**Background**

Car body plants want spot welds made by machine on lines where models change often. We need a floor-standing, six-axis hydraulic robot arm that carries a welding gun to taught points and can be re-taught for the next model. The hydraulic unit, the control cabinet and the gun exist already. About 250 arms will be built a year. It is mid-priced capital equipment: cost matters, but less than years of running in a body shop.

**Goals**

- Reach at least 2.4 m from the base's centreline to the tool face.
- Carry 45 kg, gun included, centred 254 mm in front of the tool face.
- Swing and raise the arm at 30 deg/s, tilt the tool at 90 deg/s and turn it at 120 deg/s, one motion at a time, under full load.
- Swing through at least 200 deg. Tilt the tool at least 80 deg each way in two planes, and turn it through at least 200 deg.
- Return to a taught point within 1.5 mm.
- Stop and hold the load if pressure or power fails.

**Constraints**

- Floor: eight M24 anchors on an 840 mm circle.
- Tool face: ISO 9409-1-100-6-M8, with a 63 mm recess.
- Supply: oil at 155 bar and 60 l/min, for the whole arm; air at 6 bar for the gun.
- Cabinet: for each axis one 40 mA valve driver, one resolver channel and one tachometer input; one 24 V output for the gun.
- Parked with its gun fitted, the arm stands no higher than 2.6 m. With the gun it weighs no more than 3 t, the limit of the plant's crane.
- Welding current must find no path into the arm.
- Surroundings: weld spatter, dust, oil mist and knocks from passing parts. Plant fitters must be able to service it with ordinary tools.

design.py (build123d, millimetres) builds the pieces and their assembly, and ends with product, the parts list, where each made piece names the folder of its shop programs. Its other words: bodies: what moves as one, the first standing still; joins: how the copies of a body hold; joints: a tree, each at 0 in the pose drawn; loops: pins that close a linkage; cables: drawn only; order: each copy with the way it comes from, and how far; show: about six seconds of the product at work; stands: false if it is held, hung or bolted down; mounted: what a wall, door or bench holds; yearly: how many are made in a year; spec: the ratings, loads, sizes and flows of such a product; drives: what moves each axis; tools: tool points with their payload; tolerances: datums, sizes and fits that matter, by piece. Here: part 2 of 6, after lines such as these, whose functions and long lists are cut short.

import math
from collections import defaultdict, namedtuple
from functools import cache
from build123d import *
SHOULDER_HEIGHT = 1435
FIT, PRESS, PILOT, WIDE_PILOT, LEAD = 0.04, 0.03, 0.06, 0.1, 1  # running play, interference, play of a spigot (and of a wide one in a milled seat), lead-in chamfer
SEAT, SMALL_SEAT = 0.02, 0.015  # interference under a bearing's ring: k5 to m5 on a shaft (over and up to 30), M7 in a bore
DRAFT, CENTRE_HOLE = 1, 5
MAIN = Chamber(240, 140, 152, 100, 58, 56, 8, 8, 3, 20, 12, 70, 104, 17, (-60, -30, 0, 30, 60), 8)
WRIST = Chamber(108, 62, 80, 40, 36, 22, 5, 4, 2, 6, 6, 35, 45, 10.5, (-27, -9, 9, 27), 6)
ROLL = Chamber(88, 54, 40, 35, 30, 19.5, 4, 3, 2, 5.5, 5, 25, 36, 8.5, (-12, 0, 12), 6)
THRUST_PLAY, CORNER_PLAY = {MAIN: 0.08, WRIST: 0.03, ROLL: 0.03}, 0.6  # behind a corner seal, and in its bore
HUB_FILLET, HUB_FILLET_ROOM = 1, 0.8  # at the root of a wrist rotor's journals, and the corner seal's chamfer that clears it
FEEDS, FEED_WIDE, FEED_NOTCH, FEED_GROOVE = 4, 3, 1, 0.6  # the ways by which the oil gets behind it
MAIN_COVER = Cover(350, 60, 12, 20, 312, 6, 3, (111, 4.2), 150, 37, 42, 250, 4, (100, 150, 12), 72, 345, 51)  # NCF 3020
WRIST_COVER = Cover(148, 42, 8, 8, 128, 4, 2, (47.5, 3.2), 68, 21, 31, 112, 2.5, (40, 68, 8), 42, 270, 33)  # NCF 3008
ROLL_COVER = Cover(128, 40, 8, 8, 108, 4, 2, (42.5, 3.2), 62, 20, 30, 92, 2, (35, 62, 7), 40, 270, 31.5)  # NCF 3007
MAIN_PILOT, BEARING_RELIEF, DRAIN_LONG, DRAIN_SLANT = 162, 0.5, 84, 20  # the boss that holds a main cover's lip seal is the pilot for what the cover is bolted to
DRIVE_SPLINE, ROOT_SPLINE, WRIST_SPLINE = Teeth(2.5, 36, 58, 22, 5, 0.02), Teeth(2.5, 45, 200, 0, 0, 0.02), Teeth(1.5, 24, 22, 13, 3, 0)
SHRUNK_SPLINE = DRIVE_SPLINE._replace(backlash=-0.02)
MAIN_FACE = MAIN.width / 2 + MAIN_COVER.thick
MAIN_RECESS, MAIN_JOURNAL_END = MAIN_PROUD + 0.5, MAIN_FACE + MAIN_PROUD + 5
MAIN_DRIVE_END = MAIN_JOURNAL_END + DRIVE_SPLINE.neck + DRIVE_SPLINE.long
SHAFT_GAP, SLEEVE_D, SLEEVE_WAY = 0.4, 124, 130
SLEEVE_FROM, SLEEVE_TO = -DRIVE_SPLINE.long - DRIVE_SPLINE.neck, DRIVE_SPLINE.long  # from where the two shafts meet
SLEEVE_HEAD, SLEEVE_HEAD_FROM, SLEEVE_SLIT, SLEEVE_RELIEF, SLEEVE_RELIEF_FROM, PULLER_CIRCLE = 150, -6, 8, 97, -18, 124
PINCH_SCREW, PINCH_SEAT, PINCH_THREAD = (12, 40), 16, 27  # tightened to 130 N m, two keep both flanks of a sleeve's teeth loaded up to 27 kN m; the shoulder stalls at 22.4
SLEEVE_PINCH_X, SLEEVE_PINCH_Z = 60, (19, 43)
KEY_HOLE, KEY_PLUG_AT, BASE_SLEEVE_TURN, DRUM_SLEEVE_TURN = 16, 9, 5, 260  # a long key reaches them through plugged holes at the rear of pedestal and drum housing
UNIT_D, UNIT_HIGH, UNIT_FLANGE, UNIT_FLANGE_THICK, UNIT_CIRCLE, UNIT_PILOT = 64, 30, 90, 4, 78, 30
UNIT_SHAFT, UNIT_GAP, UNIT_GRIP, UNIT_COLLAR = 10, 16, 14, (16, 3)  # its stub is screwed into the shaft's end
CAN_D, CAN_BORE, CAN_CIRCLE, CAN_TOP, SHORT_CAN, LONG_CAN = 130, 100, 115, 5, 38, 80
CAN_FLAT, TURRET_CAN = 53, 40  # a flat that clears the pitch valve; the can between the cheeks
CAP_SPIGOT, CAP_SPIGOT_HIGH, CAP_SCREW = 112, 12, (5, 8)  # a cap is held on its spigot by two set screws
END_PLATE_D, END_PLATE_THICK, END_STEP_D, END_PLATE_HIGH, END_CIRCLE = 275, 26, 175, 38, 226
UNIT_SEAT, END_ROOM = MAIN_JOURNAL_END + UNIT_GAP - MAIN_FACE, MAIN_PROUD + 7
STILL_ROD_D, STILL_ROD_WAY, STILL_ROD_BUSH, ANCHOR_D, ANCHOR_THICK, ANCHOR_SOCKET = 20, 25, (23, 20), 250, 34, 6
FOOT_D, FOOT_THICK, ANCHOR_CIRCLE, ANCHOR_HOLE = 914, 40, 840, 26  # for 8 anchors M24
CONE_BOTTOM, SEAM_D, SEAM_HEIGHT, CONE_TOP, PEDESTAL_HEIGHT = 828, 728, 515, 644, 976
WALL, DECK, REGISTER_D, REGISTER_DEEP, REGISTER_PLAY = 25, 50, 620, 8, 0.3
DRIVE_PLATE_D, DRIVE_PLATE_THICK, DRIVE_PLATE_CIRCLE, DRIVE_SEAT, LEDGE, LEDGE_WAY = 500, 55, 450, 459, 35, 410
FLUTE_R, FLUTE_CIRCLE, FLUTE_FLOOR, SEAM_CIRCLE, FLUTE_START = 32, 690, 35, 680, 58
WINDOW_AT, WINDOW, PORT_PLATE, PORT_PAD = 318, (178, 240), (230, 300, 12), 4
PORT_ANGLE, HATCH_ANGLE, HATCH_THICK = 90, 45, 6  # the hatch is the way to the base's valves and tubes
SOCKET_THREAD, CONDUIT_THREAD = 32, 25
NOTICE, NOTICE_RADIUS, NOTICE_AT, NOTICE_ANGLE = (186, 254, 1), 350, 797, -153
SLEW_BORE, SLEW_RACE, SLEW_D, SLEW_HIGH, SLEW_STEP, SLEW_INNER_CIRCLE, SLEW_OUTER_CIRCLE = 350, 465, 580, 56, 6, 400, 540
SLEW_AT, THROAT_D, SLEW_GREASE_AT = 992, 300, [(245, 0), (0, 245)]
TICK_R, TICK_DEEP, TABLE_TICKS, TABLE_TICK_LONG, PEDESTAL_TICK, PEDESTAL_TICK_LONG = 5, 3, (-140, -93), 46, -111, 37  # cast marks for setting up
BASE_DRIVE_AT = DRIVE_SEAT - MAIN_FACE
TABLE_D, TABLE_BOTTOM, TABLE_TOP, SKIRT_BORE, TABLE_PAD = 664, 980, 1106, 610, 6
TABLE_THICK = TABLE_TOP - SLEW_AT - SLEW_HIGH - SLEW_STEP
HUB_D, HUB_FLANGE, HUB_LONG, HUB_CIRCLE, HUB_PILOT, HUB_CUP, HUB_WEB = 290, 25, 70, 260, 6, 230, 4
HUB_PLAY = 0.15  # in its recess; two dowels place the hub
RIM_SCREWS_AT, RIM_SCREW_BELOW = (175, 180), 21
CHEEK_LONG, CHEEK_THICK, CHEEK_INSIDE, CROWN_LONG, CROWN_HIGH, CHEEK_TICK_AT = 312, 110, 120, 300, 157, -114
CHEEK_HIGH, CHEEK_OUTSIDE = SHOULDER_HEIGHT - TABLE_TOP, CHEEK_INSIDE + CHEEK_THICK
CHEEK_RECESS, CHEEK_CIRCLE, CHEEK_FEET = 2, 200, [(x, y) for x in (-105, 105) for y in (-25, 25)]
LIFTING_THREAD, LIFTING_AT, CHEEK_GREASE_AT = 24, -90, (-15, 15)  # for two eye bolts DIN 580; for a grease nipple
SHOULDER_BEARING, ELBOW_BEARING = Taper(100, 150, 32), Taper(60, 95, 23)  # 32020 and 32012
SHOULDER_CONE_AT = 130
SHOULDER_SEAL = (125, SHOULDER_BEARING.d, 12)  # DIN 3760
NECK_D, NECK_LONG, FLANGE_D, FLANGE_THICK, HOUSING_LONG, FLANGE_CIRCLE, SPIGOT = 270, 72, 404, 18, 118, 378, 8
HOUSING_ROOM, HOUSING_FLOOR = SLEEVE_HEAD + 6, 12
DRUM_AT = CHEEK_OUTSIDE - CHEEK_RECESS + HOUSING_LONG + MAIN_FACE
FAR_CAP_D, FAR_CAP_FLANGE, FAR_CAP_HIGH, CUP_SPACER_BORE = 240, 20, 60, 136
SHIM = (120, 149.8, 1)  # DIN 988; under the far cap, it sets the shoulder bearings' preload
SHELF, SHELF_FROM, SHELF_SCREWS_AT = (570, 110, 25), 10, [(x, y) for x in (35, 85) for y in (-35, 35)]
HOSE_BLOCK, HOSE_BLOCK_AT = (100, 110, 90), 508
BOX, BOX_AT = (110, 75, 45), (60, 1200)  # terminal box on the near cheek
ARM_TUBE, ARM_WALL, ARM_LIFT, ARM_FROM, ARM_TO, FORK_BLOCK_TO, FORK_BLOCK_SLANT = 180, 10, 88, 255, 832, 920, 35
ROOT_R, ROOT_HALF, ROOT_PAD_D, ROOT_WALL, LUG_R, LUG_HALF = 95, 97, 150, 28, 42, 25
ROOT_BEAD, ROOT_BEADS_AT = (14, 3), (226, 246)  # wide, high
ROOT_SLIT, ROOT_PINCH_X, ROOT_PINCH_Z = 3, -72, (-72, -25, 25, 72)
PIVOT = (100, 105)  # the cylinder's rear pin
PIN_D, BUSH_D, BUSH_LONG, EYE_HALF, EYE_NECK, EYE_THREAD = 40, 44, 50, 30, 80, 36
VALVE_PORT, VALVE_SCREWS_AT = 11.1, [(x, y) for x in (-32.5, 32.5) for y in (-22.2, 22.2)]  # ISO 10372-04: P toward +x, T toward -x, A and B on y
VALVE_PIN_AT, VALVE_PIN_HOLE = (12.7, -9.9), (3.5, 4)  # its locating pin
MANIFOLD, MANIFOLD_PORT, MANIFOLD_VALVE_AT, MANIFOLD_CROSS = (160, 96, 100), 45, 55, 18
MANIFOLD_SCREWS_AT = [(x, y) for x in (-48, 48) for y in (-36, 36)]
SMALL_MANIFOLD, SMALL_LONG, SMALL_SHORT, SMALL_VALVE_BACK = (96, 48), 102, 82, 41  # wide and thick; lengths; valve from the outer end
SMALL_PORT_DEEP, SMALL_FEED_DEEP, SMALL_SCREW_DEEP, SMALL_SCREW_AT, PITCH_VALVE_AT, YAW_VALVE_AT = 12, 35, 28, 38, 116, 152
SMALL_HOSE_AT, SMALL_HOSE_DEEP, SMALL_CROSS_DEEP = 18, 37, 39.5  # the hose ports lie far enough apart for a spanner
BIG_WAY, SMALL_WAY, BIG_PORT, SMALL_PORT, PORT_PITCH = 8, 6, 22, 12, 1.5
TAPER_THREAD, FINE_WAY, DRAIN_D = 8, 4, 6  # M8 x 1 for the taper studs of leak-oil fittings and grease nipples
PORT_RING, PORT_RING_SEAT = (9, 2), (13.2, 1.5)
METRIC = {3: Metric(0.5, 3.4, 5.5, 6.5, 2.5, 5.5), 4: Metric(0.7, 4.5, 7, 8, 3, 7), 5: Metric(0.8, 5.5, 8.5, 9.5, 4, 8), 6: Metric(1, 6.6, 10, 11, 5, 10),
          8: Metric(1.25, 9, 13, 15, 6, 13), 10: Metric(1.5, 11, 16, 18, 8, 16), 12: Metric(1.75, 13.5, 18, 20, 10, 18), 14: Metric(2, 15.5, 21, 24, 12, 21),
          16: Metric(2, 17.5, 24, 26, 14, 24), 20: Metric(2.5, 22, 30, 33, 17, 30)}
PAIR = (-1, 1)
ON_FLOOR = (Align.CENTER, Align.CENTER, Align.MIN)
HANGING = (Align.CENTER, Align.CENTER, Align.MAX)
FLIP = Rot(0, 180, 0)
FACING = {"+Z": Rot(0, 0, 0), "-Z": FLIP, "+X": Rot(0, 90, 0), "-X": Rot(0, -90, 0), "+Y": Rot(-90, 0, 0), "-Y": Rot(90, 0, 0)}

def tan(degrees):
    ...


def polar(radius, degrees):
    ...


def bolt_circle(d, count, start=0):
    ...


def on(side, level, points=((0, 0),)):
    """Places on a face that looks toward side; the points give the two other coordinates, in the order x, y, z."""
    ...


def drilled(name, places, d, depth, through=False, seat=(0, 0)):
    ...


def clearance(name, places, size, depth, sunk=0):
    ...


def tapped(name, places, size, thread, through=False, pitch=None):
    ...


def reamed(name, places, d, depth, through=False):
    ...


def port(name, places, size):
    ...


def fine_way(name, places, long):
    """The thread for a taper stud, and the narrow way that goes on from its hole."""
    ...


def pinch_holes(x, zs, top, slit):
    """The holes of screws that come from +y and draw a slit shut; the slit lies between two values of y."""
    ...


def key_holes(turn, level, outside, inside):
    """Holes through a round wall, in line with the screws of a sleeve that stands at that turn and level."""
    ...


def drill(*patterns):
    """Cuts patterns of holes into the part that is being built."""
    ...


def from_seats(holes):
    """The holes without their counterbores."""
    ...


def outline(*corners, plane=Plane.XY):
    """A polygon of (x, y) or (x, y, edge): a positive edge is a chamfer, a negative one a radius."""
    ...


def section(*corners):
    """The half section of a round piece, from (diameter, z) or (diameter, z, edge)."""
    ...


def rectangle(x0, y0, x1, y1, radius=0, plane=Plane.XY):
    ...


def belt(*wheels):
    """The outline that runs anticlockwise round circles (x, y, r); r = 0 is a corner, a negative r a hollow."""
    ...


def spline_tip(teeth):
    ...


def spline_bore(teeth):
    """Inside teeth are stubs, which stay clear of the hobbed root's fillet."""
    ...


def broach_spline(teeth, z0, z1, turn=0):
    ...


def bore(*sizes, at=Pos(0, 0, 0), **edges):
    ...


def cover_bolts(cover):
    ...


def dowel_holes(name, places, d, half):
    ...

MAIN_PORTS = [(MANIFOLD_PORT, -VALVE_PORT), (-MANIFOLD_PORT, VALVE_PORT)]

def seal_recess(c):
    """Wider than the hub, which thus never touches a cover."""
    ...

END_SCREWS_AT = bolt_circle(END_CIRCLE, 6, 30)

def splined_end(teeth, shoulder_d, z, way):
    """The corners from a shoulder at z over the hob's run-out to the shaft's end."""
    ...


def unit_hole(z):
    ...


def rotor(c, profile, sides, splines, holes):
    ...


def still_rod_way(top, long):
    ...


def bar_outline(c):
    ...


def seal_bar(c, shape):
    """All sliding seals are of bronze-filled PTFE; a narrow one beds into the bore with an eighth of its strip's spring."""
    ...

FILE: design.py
def make_roll_abutment_seal():
    return seal_bar(ROLL, bar_outline(ROLL))


def backing_ring(c, cover):
    """Bore, outside and height of the square rubber ring behind a corner seal."""
    return seal_recess(c) - 2 * cover.seal_cord, seal_recess(c), cover.seal_cord


def backing_at(cover):
    return cover.seal_wide - 0.85 * cover.seal_cord


def corner_seal_rebate(c, cover):
    return seal_recess(c) - 2.8 * cover.seal_cord


def corner_seal_section(c, cover):
    inside, d, back, rebate = c.journal + CORNER_PLAY, seal_recess(c) + 2 * FIT, cover.seal_wide - THRUST_PLAY[c], corner_seal_rebate(c, cover)
    return section((inside, 0, HUB_FILLET_ROOM if c is WRIST else 0), (d, 0), (d, backing_at(cover)), (rebate, backing_at(cover)), (rebate, back), (inside, back))


def corner_seal_feeds(c, cover):
    """The floor and the two centres of each slot: notches in the bore, and grooves across the back."""
    start, notch, floor = c.journal / 2 - FEED_WIDE, c.journal / 2 + FEED_NOTCH - FEED_WIDE / 2, cover.seal_wide - THRUST_PLAY[c] - FEED_GROOVE
    return [(z, polar(start, 360 * k / FEEDS), polar(end, 360 * k / FEEDS)) for k in range(FEEDS) for z, end in ((floor, corner_seal_rebate(c, cover) / 2), (-0.2, notch))]


def corner_seal(c, cover):
    """It is tight in its recess, and a rubber ring presses it onto the hub's end. The glide ring behind it seals the shaft, so the oil that passes its face gathers
    behind it, and presses it home with the higher chamber's pressure on all of its back (balance 1). Its back takes the rotor's thrust."""
    with BuildPart() as ring:
        revolve(corner_seal_section(c, cover))
        for floor, *centres in corner_seal_feeds(c, cover):
            extrude(Pos(0, 0, floor) * belt(*[(*centre, FEED_WIDE / 2) for centre in centres]), 2 * cover.seal_wide, mode=Mode.SUBTRACT)
    return ring.part


def make_main_corner_seal():
    return corner_seal(MAIN, MAIN_COVER)


def make_wrist_corner_seal():
    return corner_seal(WRIST, WRIST_COVER)


def make_roll_corner_seal():
    return corner_seal(ROLL, ROLL_COVER)


# ---- Feedback cans and what carries them
UNIT_SCREWS_AT, CAN_SCREWS_AT = bolt_circle(UNIT_CIRCLE, 3, 90), bolt_circle(CAN_CIRCLE, 3, 60)
UNIT_RECESS = UNIT_FLANGE + 6
END_PLATE_HOLES = [clearance("cover screws", on("+Z", END_PLATE_THICK, END_SCREWS_AT), 8, END_PLATE_THICK, 12), tapped("unit screws", on("+Z", UNIT_SEAT, UNIT_SCREWS_AT), 4, 8)]


def cap_spigot(face):
    """The corners of the spigot that stands on a plate's face, from the outside in."""
    d, top = CAP_SPIGOT - PILOT, face + CAP_SPIGOT_HIGH
    return [(d, face), (d, top, LEAD), (UNIT_RECESS, top, 0.5)]


def end_plate_section():
    return section((MAIN_PILOT, 0, LEAD), (END_PLATE_D, 0, LEAD), (END_PLATE_D, END_PLATE_THICK, 2), (END_STEP_D, END_PLATE_THICK), (END_STEP_D, END_PLATE_HIGH, 2),
                   *cap_spigot(END_PLATE_HIGH), (UNIT_RECESS, UNIT_SEAT), (UNIT_PILOT + PILOT, UNIT_SEAT, 0.5), (UNIT_PILOT + PILOT, END_ROOM), (SLEEVE_WAY + 4, END_ROOM),
                   (SLEEVE_WAY + 4, MAIN_RECESS), (MAIN_PILOT, MAIN_RECESS))


def make_end_plate():
    with BuildPart() as plate:
        revolve(end_plate_section())
        drill(*END_PLATE_HOLES)
    return plate.part


STILL_ROD_FOOT = BASE_DRIVE_AT - MAIN_FACE - END_ROOM - ANCHOR_SOCKET
STILL_ROD_LONG = TABLE_TOP - UNIT_GAP - STILL_ROD_FOOT
STILL_ROD_HOLES = [unit_hole(STILL_ROD_LONG), tapped("anchor screw", on("-Z", 0), 10, 19)]
ANCHOR_HOLES = [clearance("cover screws", on("+Z", ANCHOR_THICK, END_SCREWS_AT), 8, ANCHOR_THICK), clearance("rod screw", on("+Z", ANCHOR_THICK), 10, ANCHOR_THICK)]


def make_still_rod():
    return turned(section((0, 0), (STILL_ROD_D, 0), (STILL_ROD_D, STILL_ROD_LONG), (0, STILL_ROD_LONG)), STILL_ROD_HOLES)


def rod_anchor_section():
    socket, floor = STILL_ROD_D + FIT, END_ROOM + ANCHOR_SOCKET
    return section((MAIN_PILOT, 0, LEAD), (ANCHOR_D, 0, LEAD), (ANCHOR_D, ANCHOR_THICK, 2), (METRIC[10].clear, ANCHOR_THICK), (METRIC[10].clear, floor), (socket, floor), (socket, END_ROOM, 0.5),
                   (SLEEVE_WAY + 4, END_ROOM), (SLEEVE_WAY + 4, MAIN_RECESS), (MAIN_PILOT, MAIN_RECESS))


def make_rod_anchor():
    return turned(rod_anchor_section(), ANCHOR_HOLES[:1])


def can_section(high):
    mouth = [(CAN_BORE, CAP_SPIGOT_HIGH + 0.5), (CAP_SPIGOT, CAP_SPIGOT_HIGH + 0.5), (CAP_SPIGOT, 0, 0.5)] if high == SHORT_CAN else [(CAN_BORE, 0, 0.5)]
    return section(*mouth, (CAN_D, 0, 0.5), (CAN_D, high, -4), (0, high), (0, high - CAN_TOP), (CAN_BORE, high - CAN_TOP))


CABLE_WAY, CABLE_LEVEL, GROMMET_LONG, LEAD_D, ELBOW_LEAD_D = 12, 20, 14, 5, 8
CAN_CABLE_HOLE = drilled("cable way", on("-Y", -CAN_D / 2, [(0, CABLE_LEVEL)]), CABLE_WAY, (CAN_D - CAN_BORE) / 2 + 1, through=True)
SHORT_CAN_HOLES = tapped("set screws", [Rot(0, 0, turn) * place for turn in (-60, 60) for place in on("-Y", -CAN_D / 2, [(0, CAP_SPIGOT_HIGH / 2)])], CAP_SCREW[0], (CAN_D - CAP_SPIGOT) / 2, through=True)
LONG_CAN_HOLES, TURRET_CAN_HOLES = (clearance("screws", on("+Z", high, CAN_SCREWS_AT), 5, high, 7) for high in (LONG_CAN, TURRET_CAN))


def can(high, holes):
    with BuildPart() as cup:
        revolve(can_section(high))
        drill(holes, CAN_CABLE_HOLE)
    return cup.part


def make_turret_can():
    return can(TURRET_CAN, TURRET_CAN_HOLES)


def make_feedback_cap():
    return can(SHORT_CAN, SHORT_CAN_HOLES)


def make_feedback_can():
    with BuildPart() as cup:
        add(can(LONG_CAN, LONG_CAN_HOLES))
        split(bisect_by=Plane.YZ.offset(CAN_FLAT), keep=Keep.BOTTOM)
    return cup.part


# ======== Pedestal
LOWER_LEAN = (CONE_BOTTOM - SEAM_D) / 2 / SEAM_HEIGHT
UPPER_HIGH = PEDESTAL_HEIGHT - SEAM_HEIGHT
UPPER_LEAN = (SEAM_D - CONE_TOP) / 2 / UPPER_HIGH
ANCHORS_AT, SEAM_SCREWS_AT = bolt_circle(ANCHOR_CIRCLE, 8, 22.5), bolt_circle(SEAM_CIRCLE, 6, FLUTE_START)
DRIVE_SCREWS_AT, DRIVE_DOWELS_AT = bolt_circle(DRIVE_PLATE_CIRCLE, 12, 15), bolt_circle(DRIVE_PLATE_CIRCLE, 2)
SEAM_FLOOR = SEAM_HEIGHT + REGISTER_DEEP


def lower_d(z):
    return CONE_BOTTOM - 2 * LOWER_LEAN * z


def upper_d(z):
    """The upper pedestal's own z starts at the seam."""
    return SEAM_D - 2 * UPPER_LEAN * z


def on_cone(angle, z, d, lean):
    """A place on a cone, its x level and its y up the slope."""
    return Rot(0, 0, angle + 90) * Pos(0, -d / 2, z) * Rot(90 - math.degrees(math.atan(lean)), 0, 0)


WINDOW_FACES = {angle: on_cone(angle, WINDOW_AT, lower_d(WINDOW_AT) + 2 * PORT_PAD, LOWER_LEAN) for angle in (PORT_ANGLE, HATCH_ANGLE)}
PORT_FACE, HATCH_FACE = WINDOW_FACES.values()
PORT_SCREWS_AT = [(x * (PORT_PLATE[0] / 2 - 14), y * (PORT_PLATE[1] / 2 - 14)) for x in (-1, 1) for y in (-1, 0, 1)]
PLUG_LEVEL = SEAM_HEIGHT - 45
LOWER_HOLES = {"anchors": drilled("anchor holes", on("-Z", 0, ANCHORS_AT), ANCHOR_HOLE, FOOT_THICK, through=True),
               "seam": tapped("seam screws", on("+Z", SEAM_HEIGHT, SEAM_SCREWS_AT), 20, 38),
               "drive": tapped("drive plate screws", on("+Z", DRIVE_SEAT, DRIVE_SCREWS_AT), 16, LEDGE, through=True),
               "dowels": dowel_holes("drive plate dowels", on("+Z", DRIVE_SEAT, DRIVE_DOWELS_AT), 16, 16),
               "plate": tapped("plate screws", [face * p for face in WINDOW_FACES.values() for p in on("+Z", 0, PORT_SCREWS_AT)], 8, 16),
               "earth": tapped("earthing screws", [on_cone(a, PLUG_LEVEL, lower_d(PLUG_LEVEL), LOWER_LEAN) for a in (-115, -70)], 8, 14)}


def lower_pedestal_outside(stock=0):
    top, pad = SEAM_FLOOR, PORT_PLATE[0] / 2 + 5
    with BuildPart() as body:
        revolve(section((0, -stock), (FOOT_D, -stock), (FOOT_D - 2 * FOOT_THICK * tan(DRAFT), FOOT_THICK, -5), (lower_d(FOOT_THICK), FOOT_THICK, -10), (lower_d(top), top), (0, top)))
        low, high = FOOT_THICK / 2 - WINDOW_AT, PORT_PLATE[1] / 2 + 10
        for angle, face in WINDOW_FACES.items():
            extrude(face * outline((-pad - 8, low), (pad + 8, low), (pad, high), (-pad, high)), 2 * WALL, dir=(*polar(-1, angle), 0))
        with Locations(*on("+Z", FOOT_THICK, bolt_circle(ANCHOR_CIRCLE + 8, 8, 22.5))):
            Cone(FLUTE_R, FLUTE_R + 300 * tan(DRAFT), 300, align=ON_FLOOR, mode=Mode.SUBTRACT)
    return body.part


def lower_pedestal_room(stock=0):
    ceiling, way, recess = SEAM_HEIGHT - DECK, LEDGE_WAY, DRIVE_PLATE_D - 2 * stock
    with BuildPart() as room:
        revolve(section((0, -stock), (lower_d(0) - 2 * WALL, -stock), (lower_d(ceiling) - 2 * WALL - 40, ceiling - 60),
                        (lower_d(ceiling) - 2 * WALL - 60, ceiling, -20), (DRIVE_PLATE_D + 70, ceiling, -10), (DRIVE_PLATE_D + 24, DRIVE_SEAT - LEDGE, -15), (way, DRIVE_SEAT - LEDGE, -5),
                        (way, DRIVE_SEAT + stock), (recess, DRIVE_SEAT + stock), (recess, SEAM_FLOOR), (0, SEAM_FLOOR)))
        with Locations(*on("+Z", -stock, bolt_circle(ANCHOR_CIRCLE + 8, 8, 22.5))):
            Cylinder(FLUTE_R + WALL, 300 + stock, align=ON_FLOOR, mode=Mode.SUBTRACT)
        for face in WINDOW_FACES.values():
            extrude(face * centred(WINDOW, 20), -4 * WALL)
    return room.part


def make_lower_pedestal():
    with BuildPart() as pedestal:
        add(lower_pedestal_outside())
        add(lower_pedestal_room(), mode=Mode.SUBTRACT)
        revolve(section((REGISTER_D - REGISTER_PLAY, SEAM_HEIGHT), (FOOT_D, SEAM_HEIGHT), (FOOT_D, SEAM_FLOOR), (REGISTER_D - REGISTER_PLAY - 2 * LEAD, SEAM_FLOOR), (REGISTER_D - REGISTER_PLAY, SEAM_FLOOR - LEAD)), mode=Mode.SUBTRACT)
        bore(DRIVE_PLATE_D, SEAM_FLOOR, DRIVE_SEAT)
        drill(*LOWER_HOLES.values())
    return pedestal.part


DRIVE_PLATE_HOLES = {"ledge": clearance("pedestal screws", on("+Z", DRIVE_PLATE_THICK, DRIVE_SCREWS_AT), 16, DRIVE_PLATE_THICK),
                     "drive": tapped("actuator bolts", on("-Z", 0, cover_bolts(MAIN_COVER)), 20, DRIVE_PLATE_THICK, through=True),
                     "dowels": reamed("pedestal dowels", on("-Z", 0, DRIVE_DOWELS_AT), 16, DRIVE_PLATE_THICK, through=True)}


def make_drive_plate():
    """It lifts out upward with the base actuator, on eye bolts in the free ends of its threads."""
    d = DRIVE_PLATE_D - WIDE_PILOT
    with BuildPart() as plate:
        revolve(section((0, 0), (d, 0, LEAD), (d, DRIVE_PLATE_THICK), (0, DRIVE_PLATE_THICK)))
        bore(SLEEVE_WAY, DRIVE_PLATE_THICK, 0)
        bore(MAIN_PILOT, 0, MAIN_RECESS)
        drill(*DRIVE_PLATE_HOLES.values())
    return plate.part


NOTICE_FACE = on_cone(NOTICE_ANGLE, NOTICE_AT - SEAM_HEIGHT, upper_d(NOTICE_AT - SEAM_HEIGHT) + 0.2, UPPER_LEAN)
NOTICE_SCREWS_AT = [(x * (NOTICE[0] / 2 - 8), y * (NOTICE[1] / 2 - 8)) for x in (-1, 1) for y in (-1, 1)]
NOTICE_HOLES = clearance("screws", [Pos(0, y, -NOTICE_RADIUS) * Rot(0, math.degrees(x / (NOTICE_RADIUS + NOTICE[2] / 2)), 0) * Pos(0, 0, NOTICE_RADIUS + NOTICE[2]) for x, y in NOTICE_SCREWS_AT], 3, NOTICE[2])
SLEW_SEAT, SLEW_PILOT = SLEW_AT - SEAM_HEIGHT, 6
BASE_SLEEVE_AT = BASE_DRIVE_AT + MAIN_DRIVE_END + SHAFT_GAP / 2
SLEW_INNER_AT = bolt_circle(SLEW_INNER_CIRCLE, 24, 7.5)
UPPER_HOLES = {"seam": clearance("seam screws", on("-Z", 0, SEAM_SCREWS_AT), 20, FLUTE_FLOOR),
               "ring": tapped("slewing ring screws", on("+Z", SLEW_SEAT, SLEW_INNER_AT), 16, SLEW_SEAT - UPPER_HIGH + DECK, through=True),
               "notice": tapped("notice screws", [NOTICE_FACE * p * Pos(0, 0, -NOTICE[2]) for p in NOTICE_HOLES.places], 3, 10),
               "key": key_holes(BASE_SLEEVE_TURN, BASE_SLEEVE_AT - SEAM_HEIGHT, upper_d(FLUTE_FLOOR), REGISTER_D - 20)}


def upper_pedestal_outside(stock=0):
    top = SLEW_SEAT + SLEW_PILOT + stock
    with BuildPart() as body:
        revolve(section((0, -stock), (upper_d(-stock), -stock), (CONE_TOP, UPPER_HIGH, -4), (SLEW_RACE, UPPER_HIGH), (SLEW_RACE - 2 * (top - UPPER_HIGH), top), (0, top)))
        with Locations(*on("+Z", FLUTE_FLOOR, bolt_circle(FLUTE_CIRCLE, 6, FLUTE_START))):
            Cone(FLUTE_R - 3, FLUTE_R - 3 + UPPER_HIGH * tan(DRAFT), UPPER_HIGH, align=ON_FLOOR, mode=Mode.SUBTRACT)
        low = UPPER_HIGH - PEDESTAL_TICK_LONG
        with Locations((*polar(CONE_TOP / 2 + TICK_R - TICK_DEEP, PEDESTAL_TICK), low)):
            Cone(TICK_R, TICK_R + 1, PEDESTAL_TICK_LONG + 1, align=ON_FLOOR, mode=Mode.SUBTRACT)
    return body.part


def upper_pedestal_room(stock=0):
    ceiling, top, mouth = UPPER_HIGH - DECK, SLEW_SEAT + SLEW_PILOT + stock, REGISTER_D - 20
    with BuildPart() as room:
        revolve(section((0, -stock), (mouth, -stock), (mouth, FLUTE_FLOOR + 10, -10), (upper_d(90) - 2 * WALL - 10, 90, -30), (upper_d(ceiling) - 2 * WALL - 10, ceiling, -20),
                        (THROAT_D, ceiling, -8), (THROAT_D, top), (0, top)))
        with Locations(*on("+Z", FLUTE_FLOOR, bolt_circle(FLUTE_CIRCLE, 6, FLUTE_START))):
            Cone(FLUTE_R + 12, FLUTE_R + WALL + 6, ceiling - FLUTE_FLOOR + 1, align=ON_FLOOR, mode=Mode.SUBTRACT)
    return room.part


def make_upper_pedestal():
    top = SLEW_SEAT + SLEW_PILOT
    with BuildPart() as pedestal:
        add(upper_pedestal_outside())
        add(upper_pedestal_room(), mode=Mode.SUBTRACT)
        revolve(section((SLEW_BORE - WIDE_PILOT, SLEW_SEAT), (SLEW_D, SLEW_SEAT), (SLEW_D, top), (SLEW_BORE - WIDE_PILOT - 2 * LEAD, top), (SLEW_BORE - WIDE_PILOT, top - LEAD)), mode=Mode.SUBTRACT)
        bore(REGISTER_D, 0, REGISTER_DEEP + 1)
        drill(*UPPER_HOLES.values())
    return pedestal.part


def make_notice_plate():
    with BuildPart() as plate:
        with BuildSketch(Plane.XZ):
            with Locations((0, -NOTICE_RADIUS)):
                Circle(NOTICE_RADIUS + NOTICE[2])
                Circle(NOTICE_RADIUS, mode=Mode.SUBTRACT)
                half = math.degrees(NOTICE[0] / 2 / (NOTICE_RADIUS + NOTICE[2] / 2))
                Polygon((0, 0), polar(2 * NOTICE_RADIUS, 90 - half), polar(2 * NOTICE_RADIUS, 90 + half), align=None, mode=Mode.INTERSECT)
        extrude(amount=NOTICE[1] / 2, both=True)
        drill(NOTICE_HOLES)
    return plate.part


BULKHEADS_AT, DRAINS_AT, SOCKET_AT, CONDUIT_AT = [(30, -52), (-30, -52)], [(70, -95), (-70, -95)], (58, 0), (-58, 0)
PORT_PLATE_HOLES = {"screws": clearance("screws", on("+Z", PORT_PLATE[2], PORT_SCREWS_AT), 8, PORT_PLATE[2]),
                    **{name: port(name, on("+Z", PORT_PLATE[2], points), size)._replace(depth=PORT_PLATE[2], thread=PORT_PLATE[2], through=True)
                       for name, points, size in (("bulkheads", BULKHEADS_AT, BIG_PORT), ("drains", DRAINS_AT, SMALL_PORT))},
                    **{name: tapped(name, on("+Z", PORT_PLATE[2], [at]), size, PORT_PLATE[2], True, PORT_PITCH) for name, at, size in (("socket", SOCKET_AT, SOCKET_THREAD), ("conduit", CONDUIT_AT, CONDUIT_THREAD))}}
HATCH_HOLES = clearance("screws", on("+Z", HATCH_THICK, PORT_SCREWS_AT), 8, HATCH_THICK)


def centred(size, radius=0):
    return rectangle(-size[0] / 2, -size[1] / 2, size[0] / 2, size[1] / 2, radius)


def flat_plate(shape, thick, holes=()):
    with BuildPart() as plate:
        extrude(shape, thick)
        drill(*holes)
    return plate.part


def make_connection_plate():
    return flat_plate(centred(PORT_PLATE, 12), PORT_PLATE[2], PORT_PLATE_HOLES.values())


def make_hatch_cover():
    return flat_plate(centred(PORT_PLATE, 12), HATCH_THICK, [HATCH_HOLES])


DRIVE_SHAFT_FROM, HUB_AT, HUB_CUP_DEEP = BASE_SLEEVE_AT + SHAFT_GAP / 2, TABLE_TOP - TABLE_THICK + HUB_PILOT, HUB_FLANGE - HUB_WEB
DRIVE_SHAFT_HALF = (HUB_AT - HUB_CUP_DEEP - DRIVE_SHAFT_FROM) / 2
DRIVE_SHAFT_SPLINES = [(DRIVE_SPLINE, -DRIVE_SHAFT_HALF, DRIVE_SPLINE.long - DRIVE_SHAFT_HALF), (SHRUNK_SPLINE, DRIVE_SHAFT_HALF - DRIVE_SPLINE.long, DRIVE_SHAFT_HALF)]


def drive_shaft_section():
    shoulder = DRIVE_SHAFT_HALF - DRIVE_SPLINE.long - DRIVE_SPLINE.neck
    return section(*splined_end(DRIVE_SPLINE, MAIN.journal, -shoulder, -1)[::-1], *splined_end(DRIVE_SPLINE, MAIN.journal, shoulder, 1))


def make_drive_shaft():
    return rotor(MAIN, drive_shaft_section(), [], DRIVE_SHAFT_SPLINES, [still_rod_way(DRIVE_SHAFT_HALF, 2 * DRIVE_SHAFT_HALF)])


SLEEVE_PINCH = pinch_holes(SLEEVE_PINCH_X, SLEEVE_PINCH_Z, SLEEVE_HEAD / 2, [k * SLEEVE_SLIT / 2 for k in PAIR])
SLEEVE_PULLERS = tapped("threads for a puller", on("+Z", SLEEVE_TO, bolt_circle(PULLER_CIRCLE, 2, 90)), 10, 16)
SLEEVE_TEETH_TURN = 180 / DRIVE_SPLINE.count  # the slit takes the place of one tooth
SLIT_FLOOR, SLIT_ENDS = spline_bore(DRIVE_SPLINE) / 2 - 1, [(0, SLEEVE_RELIEF_FROM + SLEEVE_SLIT / 2), (0, SLEEVE_TO + SLEEVE_SLIT)]

SLEEVE_SEATS = [[(x, z) for x in (SLEEVE_HEAD / 2 + 12, SLEEVE_PINCH_X)] for z in SLEEVE_PINCH_Z]  # each screw's seat is open to the outside


def sleeve_section():
    """The relief in the bore lets the slit half close, while the other holds its shaft."""
    d = spline_bore(DRIVE_SPLINE)
    return section((d, SLEEVE_FROM, 3), (SLEEVE_D, SLEEVE_FROM, 2), (SLEEVE_D, SLEEVE_HEAD_FROM, -3), (SLEEVE_HEAD, SLEEVE_HEAD_FROM, LEAD), (SLEEVE_HEAD, SLEEVE_TO, LEAD), (d, SLEEVE_TO, 2),
                   (d, 0), (SLEEVE_RELIEF, 0), (SLEEVE_RELIEF, SLEEVE_RELIEF_FROM), (d, SLEEVE_RELIEF_FROM))


def make_coupling_sleeve():
    with BuildPart() as sleeve:
        revolve(sleeve_section())
        broach_spline(DRIVE_SPLINE, SLEEVE_FROM, SLEEVE_TO, SLEEVE_TEETH_TURN)
        extrude(Plane.YZ.offset(SLIT_FLOOR).location * belt(*[(*end, SLEEVE_SLIT / 2) for end in SLIT_ENDS]), SLEEVE_HEAD / 2, mode=Mode.SUBTRACT)
        for ends in SLEEVE_SEATS:
            extrude(Plane.XZ.offset(-PINCH_SEAT).location * belt(*[(*end, SLEEVE_PINCH[0].sink_d / 2) for end in ends]), SLEEVE_HEAD / 2, dir=(0, 1, 0), mode=Mode.SUBTRACT)
        drill(from_seats(SLEEVE_PINCH[0]), SLEEVE_PINCH[1], SLEEVE_PULLERS)
    return sleeve.part


HUB_SCREWS_AT, HUB_DOWELS_AT = bolt_circle(HUB_CIRCLE, 8, 22.5), bolt_circle(HUB_CIRCLE, 2)
HUB_HOLES = [clearance("screws", on("+Z", HUB_FLANGE, HUB_SCREWS_AT), 16, HUB_FLANGE), reamed("turntable dowels", on("-Z", 0, HUB_DOWELS_AT), 16, HUB_FLANGE, through=True)]


def hub_section():
    """Its thin web is stiff against torque, and gives to the turntable's tilt and the warm shaft's growth."""
    d, rim = spline_bore(DRIVE_SPLINE), HUB_D - HUB_PLAY
    return section((d, HUB_CUP_DEEP, LEAD), (HUB_CUP, HUB_CUP_DEEP, -5), (HUB_CUP, 0, 0.5), (rim, 0, LEAD), (rim, HUB_FLANGE, LEAD), (SLEEVE_WAY, HUB_FLANGE, -5), (SLEEVE_WAY, HUB_LONG, 2), (d, HUB_LONG, LEAD))


def make_drive_hub():
    with BuildPart() as hub:
        revolve(hub_section())
        broach_spline(DRIVE_SPLINE, HUB_CUP_DEEP, HUB_LONG)
        drill(*HUB_HOLES)
    return hub.part


# ======== Turret. The turntable's z = 0 is its top.
CHEEK_MIDDLE = CHEEK_INSIDE + CHEEK_THICK / 2
SLEW_OUTER_AT = bolt_circle(SLEW_OUTER_CIRCLE, 12, 15)
TABLE_HOLES = {"ring": clearance("slewing ring bolts", on("+Z", 0, SLEW_OUTER_AT), 20, TABLE_THICK),
               "cheeks": clearance("cheek screws", on("-Z", -TABLE_THICK, [(x, side * CHEEK_MIDDLE + y) for side in (-1, 1) for x, y in CHEEK_FEET]), 20, TABLE_THICK, 22),
               "hub": tapped("hub screws", on("-Z", HUB_PILOT - TABLE_THICK, HUB_SCREWS_AT), 16, 30),
               "hub dowels": dowel_holes("hub dowels", on("-Z", HUB_PILOT - TABLE_THICK, HUB_DOWELS_AT), 16, 16),
               "dowels": dowel_holes("cheek dowels", on("+Z", 0, [(x, side * CHEEK_MIDDLE) for side in (-1, 1) for x in (-55, 55)]), 16, 16),
               "bush": reamed("bush seat", on("+Z", 0), STILL_ROD_BUSH[0], TABLE_THICK - HUB_PILOT, through=True),
               "rim": tapped("rim screws", [on_cone(a, -RIM_SCREW_BELOW, TABLE_D - 2 * RIM_SCREW_BELOW * tan(DRAFT), -tan(DRAFT)) for a in RIM_SCREWS_AT], 5, 12),
               "unit": tapped("unit screws", on("+Z", 0, UNIT_SCREWS_AT), 4, 8), "can": tapped("can screws", on("+Z", 0, CAN_SCREWS_AT), 5, 14)}
TABLE_GREASE, TABLE_UNIT_SEAT = fine_way("grease", on("+Z", 0, SLEW_GREASE_AT), TABLE_THICK), UNIT_GAP + 2


def turntable_casting(stock=0):
    deep, under = TABLE_TOP - TABLE_BOTTOM, -TABLE_THICK - stock
    with BuildPart() as table:
        revolve(section((0, stock), (TABLE_D + 2 * stock * tan(DRAFT), stock), (TABLE_D - 2 * deep * tan(DRAFT), -deep), (SKIRT_BORE + 2 * (deep - TABLE_THICK) * tan(2 * DRAFT), -deep),
                        (SKIRT_BORE, -TABLE_THICK - TABLE_PAD, -5), (SLEW_D - 4 * stock, -TABLE_THICK - TABLE_PAD), (SLEW_D - 4 * stock - 1, under), (0, under)))
        with Locations(*on("+Z", -deep, [polar(TABLE_D / 2 - deep * tan(DRAFT) + TICK_R - TICK_DEEP, angle) for angle in TABLE_TICKS])):
            Cone(TICK_R + 1, TICK_R, TABLE_TICK_LONG, align=ON_FLOOR, mode=Mode.SUBTRACT)
    return table.part


def make_turntable():
    with BuildPart() as table:
        add(turntable_casting())
        with Locations((0, 0, -TABLE_THICK)):
            Cylinder(SLEW_D / 2 + 0.05, 2 * TABLE_PAD, align=HANGING, mode=Mode.SUBTRACT)
        bore(HUB_D, -TABLE_THICK, HUB_PILOT - TABLE_THICK)
        bore(UNIT_PILOT + PILOT, 0, -TABLE_UNIT_SEAT, lead=0.5)
        drill(*TABLE_HOLES.values(), *TABLE_GREASE)
    return table.part


# A cheek lies about the shoulder axis, y up, the inner face on z = 0.
CHEEK_BORE, CHEEK_SEAT, CHEEK_SEAT_D = SHOULDER_BEARING.d, CHEEK_THICK - CHEEK_RECESS, NECK_D + 2
CUP_BACK = SHOULDER_CONE_AT + SHOULDER_BEARING.wide - CHEEK_INSIDE
HOUSING_SCREWS_AT, HOUSING_DOWELS_AT = bolt_circle(CHEEK_CIRCLE, 8, 22.5), bolt_circle(CHEEK_CIRCLE, 8)[4:7]
BOX_SCREWS_AT = [(x * (BOX[0] / 2 + 8), 0) for x in PAIR]
CHEEK_HOLES = {"housing": tapped("housing screws", on("+Z", CHEEK_SEAT, HOUSING_SCREWS_AT), 20, 36),
               "feet": tapped("turntable screws", on("-Y", -CHEEK_HIGH, [(x, CHEEK_THICK / 2 + z) for x, z in CHEEK_FEET]), 20, 40),
               "dowels": dowel_holes("turntable dowels", on("-Y", -CHEEK_HIGH, [(x, CHEEK_THICK / 2) for x in (-55, 55)]), 16, 16),
               "housing dowels": dowel_holes("housing dowels", on("+Z", CHEEK_SEAT, HOUSING_DOWELS_AT), 16, 16),
               "box": tapped("terminal box screws", on("+Z", CHEEK_THICK, [(BOX_AT[0] + x, BOX_AT[1] - SHOULDER_HEIGHT + y) for x, y in BOX_SCREWS_AT]), 6, 14),
               "shelf": tapped("shelf screws", on("+Y", CROWN_HIGH, [(x, CHEEK_THICK / 2 + z) for x, z in SHELF_SCREWS_AT]), 12, 24),
               "lifting": tapped("eye bolt", on("+Y", CROWN_HIGH, [(LIFTING_AT, CHEEK_THICK / 2)]), LIFTING_THREAD, 40, pitch=3)}
CHEEK_GREASE = fine_way("grease", on("+Y", CROWN_HIGH, [CHEEK_GREASE_AT]), CROWN_HIGH - CHEEK_BORE / 2 + 2)


def cheek_outline(stock=0):
    """The stock lies on foot and crown."""
    right = [(CHEEK_LONG / 2, -CHEEK_HIGH - stock), (CHEEK_LONG / 2, 0), (CROWN_LONG / 2, (CHEEK_LONG - CROWN_LONG) / 2), (CROWN_LONG / 2, CROWN_HIGH + stock)]
    return outline(*right, *[(-x, y) for x, y in right[::-1]])


def cheek_tick():
    return rectangle(CHEEK_TICK_AT - TICK_DEEP, -2 * TICK_R, CHEEK_TICK_AT + TICK_DEEP, CHEEK_THICK + 2 * TICK_R, plane=Plane.YZ.offset(-CHEEK_LONG / 2))


def make_cheek():
    with BuildPart() as cheek:
        extrude(cheek_outline(), CHEEK_THICK)
        with Locations((0, 0, CHEEK_SEAT)):
            Cylinder(CHEEK_SEAT_D / 2, CHEEK_RECESS, align=ON_FLOOR, mode=Mode.SUBTRACT)
        bore(CHEEK_BORE, CHEEK_SEAT, 0, both=True)
        extrude(cheek_tick(), TICK_DEEP / 2, mode=Mode.SUBTRACT)
        drill(*CHEEK_HOLES.values(), *CHEEK_GREASE)
    return cheek.part


def cup_spacer_section():
    d, long = CHEEK_BORE - WIDE_PILOT, CHEEK_SEAT - SPIGOT - CUP_BACK
    return section((CUP_SPACER_BORE, 0, 0.5), (d, 0, LEAD), (d, long, LEAD), (CUP_SPACER_BORE, long, 0.5))


def make_cup_spacer():
    return turned(cup_spacer_section())


DRUM_SLEEVE_AT = DRUM_AT - MAIN_DRIVE_END - SHAFT_GAP / 2
HOUSING_HOLES = {"cheek": clearance("cheek screws", on("+Z", HOUSING_LONG, HOUSING_SCREWS_AT), 20, HOUSING_LONG, 38),
                 "drive": tapped("actuator bolts", on("+Z", HOUSING_LONG, cover_bolts(MAIN_COVER)), 20, HOUSING_LONG - NECK_LONG, through=True),
                 "dowels": reamed("cheek dowels", on("-Z", 0, HOUSING_DOWELS_AT), 16, HOUSING_LONG, through=True),
                 "key": key_holes(DRUM_SLEEVE_TURN, DRUM_SLEEVE_AT - CHEEK_INSIDE - CHEEK_SEAT, NECK_D, HOUSING_ROOM),
                 "rim": drilled("sling holes", on("+Z", NECK_LONG + FLANGE_THICK, bolt_circle(FLANGE_CIRCLE, 8)), 14, FLANGE_THICK, through=True)}
HOUSING_PARTING = NECK_LONG + FLANGE_THICK / 2


def housing_casting(stock=0):
    """From its seat in the cheek at z = 0 to the actuator's cover; the spigot is cut from the neck."""
    lean, low, top, rim = 2 * tan(DRAFT), -SPIGOT - stock, HOUSING_LONG + stock, NECK_LONG + FLANGE_THICK
    with BuildPart() as housing:
        revolve(section((0, low), (NECK_D - lean * (NECK_LONG - low), low), (NECK_D, NECK_LONG, -5), (FLANGE_D - 0.4, NECK_LONG, -2), (FLANGE_D, HOUSING_PARTING), (FLANGE_D - 0.4, rim, -2),
                        (MAIN_COVER.d, rim, -3), (MAIN_COVER.d - lean * (top - rim), top), (0, top)))
    return housing.part


def housing_room(stock=0):
    """The sleeve's head turns in it."""
    return section((0, HOUSING_FLOOR), (HOUSING_ROOM, HOUSING_FLOOR, -4), (HOUSING_ROOM, HOUSING_LONG + stock), (0, HOUSING_LONG + stock))


def make_drum_housing():
    with BuildPart() as housing:
        add(housing_casting())
        revolve(section((CHEEK_BORE - PILOT, 0), (FLANGE_D, 0), (FLANGE_D, -SPIGOT), (CHEEK_BORE - PILOT - 2 * LEAD, -SPIGOT), (CHEEK_BORE - PILOT, LEAD - SPIGOT)), mode=Mode.SUBTRACT)
        Cylinder(SLEEVE_WAY / 2, 3 * HOUSING_LONG, mode=Mode.SUBTRACT)
        revolve(housing_room(), mode=Mode.SUBTRACT)
        bore(MAIN_PILOT, HOUSING_LONG, HOUSING_LONG - MAIN_RECESS)
        drill(*HOUSING_HOLES.values())
    return housing.part


FAR_CAP_HOLES = clearance("cheek screws", on("+Z", FAR_CAP_FLANGE, HOUSING_SCREWS_AT[::2]), 20, FAR_CAP_FLANGE)


def far_cap_section():
    return section((SLEEVE_D, SHIM[2] - SPIGOT, LEAD), (CHEEK_BORE - PILOT, SHIM[2] - SPIGOT, LEAD), (CHEEK_BORE - PILOT, 0), (FAR_CAP_D, 0, LEAD), (FAR_CAP_D, FAR_CAP_FLANGE, 2), (SHOULDER_BEARING.d, FAR_CAP_FLANGE, -4),
                   (SHOULDER_BEARING.d, FAR_CAP_HIGH, -8), (0, FAR_CAP_HIGH), (0, FAR_CAP_HIGH - 12), (SLEEVE_D, FAR_CAP_HIGH - 12))


def turned(profile, holes=()):
    with BuildPart() as piece:
        revolve(profile)
        drill(*holes)
    return piece.part


def make_bearing_cap():
    return turned(far_cap_section(), [FAR_CAP_HOLES])


SHOULDER_SHAFT_END = DRUM_SLEEVE_AT - SHAFT_GAP / 2
SHOULDER_SEAT_END = SHOULDER_SHAFT_END - DRIVE_SPLINE.long - DRIVE_SPLINE.neck
ROOT_FACE = ROOT_SPLINE.long / 2
SHOULDER_SHAFT_SPLINES = [(ROOT_SPLINE, -ROOT_FACE, ROOT_FACE), (SHRUNK_SPLINE, SHOULDER_SHAFT_END - DRIVE_SPLINE.long, SHOULDER_SHAFT_END)]


def shoulder_shaft_section():
    d, tip = SHOULDER_BEARING.bore + SEAT, spline_tip(ROOT_SPLINE)
    return section((0, -SHOULDER_SEAT_END), (d, -SHOULDER_SEAT_END, LEAD), (d, -ROOT_FACE), (tip, -ROOT_FACE, LEAD), (tip, ROOT_FACE, LEAD), (d, ROOT_FACE), *splined_end(DRIVE_SPLINE, d, SHOULDER_SEAT_END, 1))


def make_shoulder_shaft():
    return rotor(MAIN, shoulder_shaft_section(), [], SHOULDER_SHAFT_SPLINES, [])


def shoulder_spacer_section():
    inside, outside, long = SHOULDER_BEARING.bore + PILOT, SHOULDER_SEAL[0], SHOULDER_CONE_AT - ROOT_FACE
    return section((inside, 0, LEAD), (outside, 0, 0.5), (outside, long, LEAD), (inside, long, LEAD))


def make_shoulder_spacer():
    return turned(shoulder_spacer_section())


# The shelf and its block stand on the near cheek: x rearward, z up.
RISERS_AT = [(-25, -25), (25, 25)]
BLOCK_SCREWS_AT = [(-36, 44), (36, -44)]
SHELF_HOLES = [clearance("cheek screws", on("+Z", SHELF[2], SHELF_SCREWS_AT), 12, SHELF[2]),
               tapped("block screws", on("+Z", SHELF[2], [(HOSE_BLOCK_AT + x, y) for x, y in BLOCK_SCREWS_AT]), 10, SHELF[2], through=True)]
SHELF_WAYS = [((HOSE_BLOCK_AT + x, y), 38) for x, y in RISERS_AT]


def shelf_outline():
    with BuildSketch() as sketch:
        add(rectangle(SHELF_FROM, -SHELF[1] / 2, SHELF_FROM + SHELF[0], SHELF[1] / 2, 8))
        for at, d in SHELF_WAYS:
            with Locations(at):
                Circle(d / 2, mode=Mode.SUBTRACT)
    return sketch.face()


def make_hose_shelf():
    return flat_plate(shelf_outline(), SHELF[2], SHELF_HOLES)


BLOCK_UPPER, BLOCK_LOWER = 70, 34
BLOCK_INLETS = port("inlets", on("-Z", 0, RISERS_AT), BIG_PORT)
BLOCK_OUTLETS = port("shoulder outlets", on("-X", -HOSE_BLOCK[0] / 2, [(RISERS_AT[0][1], BLOCK_UPPER), (RISERS_AT[1][1], BLOCK_LOWER)]), BIG_PORT)
BLOCK_ARM_PORTS = port("arm outlets", on("+Y", HOSE_BLOCK[1] / 2, [(RISERS_AT[0][0] + 12, BLOCK_UPPER), (RISERS_AT[1][0], BLOCK_LOWER)]), BIG_PORT)
BLOCK_SCREWS = clearance("screws", on("+Z", HOSE_BLOCK[2], BLOCK_SCREWS_AT), 10, HOSE_BLOCK[2], 11)
HOSE_BLOCK_HOLES = [BLOCK_INLETS, BLOCK_OUTLETS, BLOCK_ARM_PORTS, BLOCK_SCREWS,
                    *[drilled("gallery", [place], 12, deep) for place, deep in zip([*BLOCK_INLETS.places, *BLOCK_OUTLETS.places, *BLOCK_ARM_PORTS.places], (BLOCK_UPPER + 4, BLOCK_LOWER + 4, 40, 79, 84, 34))]]


def make_hose_block():
    return flat_plate(centred(HOSE_BLOCK, 3), HOSE_BLOCK[2], HOSE_BLOCK_HOLES)


# ---- Manifolds: the valve's four ports lead to two work ports and to the hose ports.
P_LEVEL, T_LEVEL = MANIFOLD_VALVE_AT + VALVE_PORT, MANIFOLD_VALVE_AT - VALVE_PORT
WORK_PORTS = [(x, -y) for x, y in MAIN_PORTS]
MANIFOLD_VALVE = Pos(-MANIFOLD[0] / 2, 0, MANIFOLD_VALVE_AT) * FACING["-X"]
MANIFOLD_HOLES = {"screws": clearance("screws", on("+Z", MANIFOLD[2], MANIFOLD_SCREWS_AT), 10, MANIFOLD[2], 12),
                  "work": drilled("work ports", on("-Z", 0, WORK_PORTS), BIG_WAY, MANIFOLD[2] - 14, seat=PORT_RING_SEAT),
                  "bleed": port("bleed ports", on("+Z", MANIFOLD[2], WORK_PORTS), SMALL_PORT),
                  "valve": tapped("valve screws", [MANIFOLD_VALVE * p for p in on("+Z", 0, VALVE_SCREWS_AT)], 8, 12),
                  "pin": drilled("valve pin", [MANIFOLD_VALVE * Pos(*VALVE_PIN_AT)], *VALVE_PIN_HOLE),
                  "a": drilled("gallery A", on("-X", -MANIFOLD[0] / 2, [(VALVE_PORT, MANIFOLD_VALVE_AT)]), BIG_WAY + 1.5, MANIFOLD[0] / 2 + MANIFOLD_PORT + 3),
                  "b": drilled("gallery B", on("-X", -MANIFOLD[0] / 2, [(-VALVE_PORT, MANIFOLD_VALVE_AT)]), BIG_WAY, MANIFOLD[0] / 2 - MANIFOLD_PORT + 3),
                  "p": drilled("pressure gallery", on("-X", -MANIFOLD[0] / 2, [(0, P_LEVEL)]), BIG_WAY, MANIFOLD[0] / 2 + 4),
                  "t": drilled("return gallery", on("-X", -MANIFOLD[0] / 2, [(0, T_LEVEL)]), BIG_WAY, MANIFOLD[0] / 2 - MANIFOLD_CROSS + 3),
                  "end": port("end port", on("+X", MANIFOLD[0] / 2, [(0, P_LEVEL)]), BIG_PORT),
                  "end_way": drilled("pressure gallery", on("+X", MANIFOLD[0] / 2, [(0, P_LEVEL)]), BIG_WAY, MANIFOLD[0] / 2),
                  "near": port("hose ports", on("-Y", -MANIFOLD[1] / 2, [(MANIFOLD_CROSS, P_LEVEL), (-MANIFOLD_CROSS, T_LEVEL)]), BIG_PORT),
                  "far": port("hose ports", on("+Y", MANIFOLD[1] / 2, [(MANIFOLD_CROSS, P_LEVEL), (-MANIFOLD_CROSS, T_LEVEL)]), BIG_PORT),
                  "cross": drilled("cross galleries", on("-Y", -MANIFOLD[1] / 2, [(MANIFOLD_CROSS, P_LEVEL), (-MANIFOLD_CROSS, T_LEVEL)]), BIG_WAY, MANIFOLD[1] - 18)}


def make_main_manifold():
    return flat_plate(centred(MANIFOLD, 3), MANIFOLD[2], MANIFOLD_HOLES.values())


SMALL_WORK_AT, SMALL_PILOT_AT, SMALL_SCREWS_AT = [(k * VALVE_PORT, -SMALL_PORT_DEEP) for k in PAIR], (0, -SMALL_FEED_DEEP), [(k * SMALL_SCREW_AT, -SMALL_SCREW_DEEP) for k in PAIR]


def small_valve_place(long):
    """On the long manifold P lies inward, so that its gallery can go on to the blocking valve's pilot."""
    return Pos(long - SMALL_VALVE_BACK, 0, 0) * Rot(0, 0, 180 * (long == SMALL_LONG))


def small_manifold_holes(long):
    """A wrist manifold stands out along x from the face that carries it; the valve sits on z = 0, the block below."""
    valve, thick = small_valve_place(long), SMALL_MANIFOLD[1]
    middle, feeds = valve.position.X, [tuple((valve * Pos(k * VALVE_PORT, 0)).position)[:2] for k in (1, -1)]
    holes = {"screws": clearance("screws", on("+X", long, SMALL_SCREWS_AT), 8, long, 8),
             "work": drilled("work ports", on("-X", 0, SMALL_WORK_AT), SMALL_WAY + 2, middle + 1, seat=PORT_RING_SEAT),
             "valve": tapped("valve screws", on("+Z", 0, [(middle + x, y) for x, y in VALVE_SCREWS_AT]), 8, 12),
             "pin": drilled("valve pin", [valve * Pos(*VALVE_PIN_AT)], *VALVE_PIN_HOLE),
             "ab": drilled("valve ports A and B", on("+Z", 0, [(middle, -VALVE_PORT), (middle, VALVE_PORT)]), SMALL_WAY, SMALL_PORT_DEEP)}
    if long == SMALL_SHORT:
        hoses = port("hose ports", on("-Z", -thick, [(middle + k * SMALL_HOSE_AT, 0) for k in (1, -1)]), SMALL_PORT)
        return holes | {"hoses": hoses._replace(depth=thick - SMALL_PORT_DEEP - SMALL_WAY), "pt": drilled("valve ports P and T", on("+Z", 0, feeds), SMALL_WAY, SMALL_SCREW_DEEP + 2)}
    hoses, half = port("hose ports", on("+X", long, [(k * SMALL_HOSE_AT, -SMALL_HOSE_DEEP) for k in (1, -1)]), SMALL_PORT), SMALL_MANIFOLD[0] / 2
    for name, place, (x, _), side, y in zip("PT", hoses.places, feeds, ("+Y", "-Y"), (half, -half)):
        holes |= {name: drilled(f"valve port {name}", on("+Z", 0, [(x, 0)]), SMALL_WAY, SMALL_CROSS_DEEP + 1), name + " way": drilled(f"gallery {name}", [place], SMALL_WAY, long - x + 1),
                  name + " cross": tapped(f"cross gallery {name}", on(side, y, [(x, -SMALL_CROSS_DEEP)]), TAPER_THREAD, 10, pitch=1)._replace(depth=half + 1)}
    return holes | {"hoses": hoses, "pilot": drilled("pilot port", on("-X", 0, [SMALL_PILOT_AT]), SMALL_WAY - 1, feeds[0][0], seat=PORT_RING_SEAT)}


def small_manifold_outline(long):
    return outline((0, -SMALL_MANIFOLD[0] / 2), (long, -SMALL_MANIFOLD[0] / 2, -2), (long, SMALL_MANIFOLD[0] / 2, -2), (0, SMALL_MANIFOLD[0] / 2))


def make_wrist_manifold():
    return flat_plate(small_manifold_outline(SMALL_LONG), -SMALL_MANIFOLD[1], small_manifold_holes(SMALL_LONG).values())


def make_roll_manifold():
    return flat_plate(small_manifold_outline(SMALL_SHORT), -SMALL_MANIFOLD[1], small_manifold_holes(SMALL_SHORT).values())


# ======== Upper arm, a weldment of root, tube, fork block and two fork plates
ROOT_TOP, ROOT_UNDER = -ARM_LIFT - ROOT_HALF, ROOT_HALF - ARM_LIFT
ROOT_VENTS = drilled("vents", on("+Z", ROOT_HALF, [(165, -ARM_LIFT - 38), (165, -ARM_LIFT + 38)]), 6.6, 2 * ROOT_HALF, through=True)
ROOT_BUSH_HOLE = reamed("bush seat", on("+Z", LUG_HALF, [PIVOT]), BUSH_D, 2 * LUG_HALF, through=True)
ROOT_SLIT_AT = round(polar(spline_tip(ROOT_SPLINE) / 2, 180 / ROOT_SPLINE.count)[1])  # it ends between two teeth
ROOT_SLIT_SIDES, ROOT_SLIT_TO = [ROOT_SLIT_AT + k * ROOT_SLIT / 2 for k in PAIR], -spline_bore(ROOT_SPLINE) / 2 - 1
ROOT_PINCH = pinch_holes(ROOT_PINCH_X, ROOT_PINCH_Z, ROOT_R - 20, ROOT_SLIT_SIDES)


def drafted(shape, half):
    """Adds a sketch on both sides of the parting plane z = 0."""
    for way in (1, -1):
        extrude(shape if way > 0 else -shape, half, taper=DRAFT)


def raised_pads(d, face, top):
    for turn in (Rot(0, 0, 0), FLIP):
        with Locations(turn * Pos(0, 0, face)):
            Cone(d / 2 + 4, d / 2 + 4 - (top - face), top - face, align=ON_FLOOR)


def arm_root_casting(stock=0):
    end = ARM_FROM + 5
    with BuildPart() as root:
        drafted(belt((end, ROOT_TOP, 0), (end, ROOT_UNDER, 0), (124, ROOT_UNDER + 30, -30), (0, 0, ROOT_R), (40, ROOT_TOP + 80, 80)), ROOT_HALF)
        drafted(belt((118, 0, 0), (*PIVOT, LUG_R), (0, 0, ROOT_R - 15)), LUG_HALF)
        raised_pads(ROOT_PAD_D, ROOT_HALF, ROOT_FACE + stock)
        for side in PAIR:
            for x in ROOT_BEADS_AT:
                bead = Pos(x, -ARM_LIFT, side * ROOT_HALF) * centred((ROOT_BEAD[0], 2 * ROOT_HALF - 8))
                extrude(bead if side > 0 else -bead, ROOT_BEAD[1], taper=40)
    return root.part
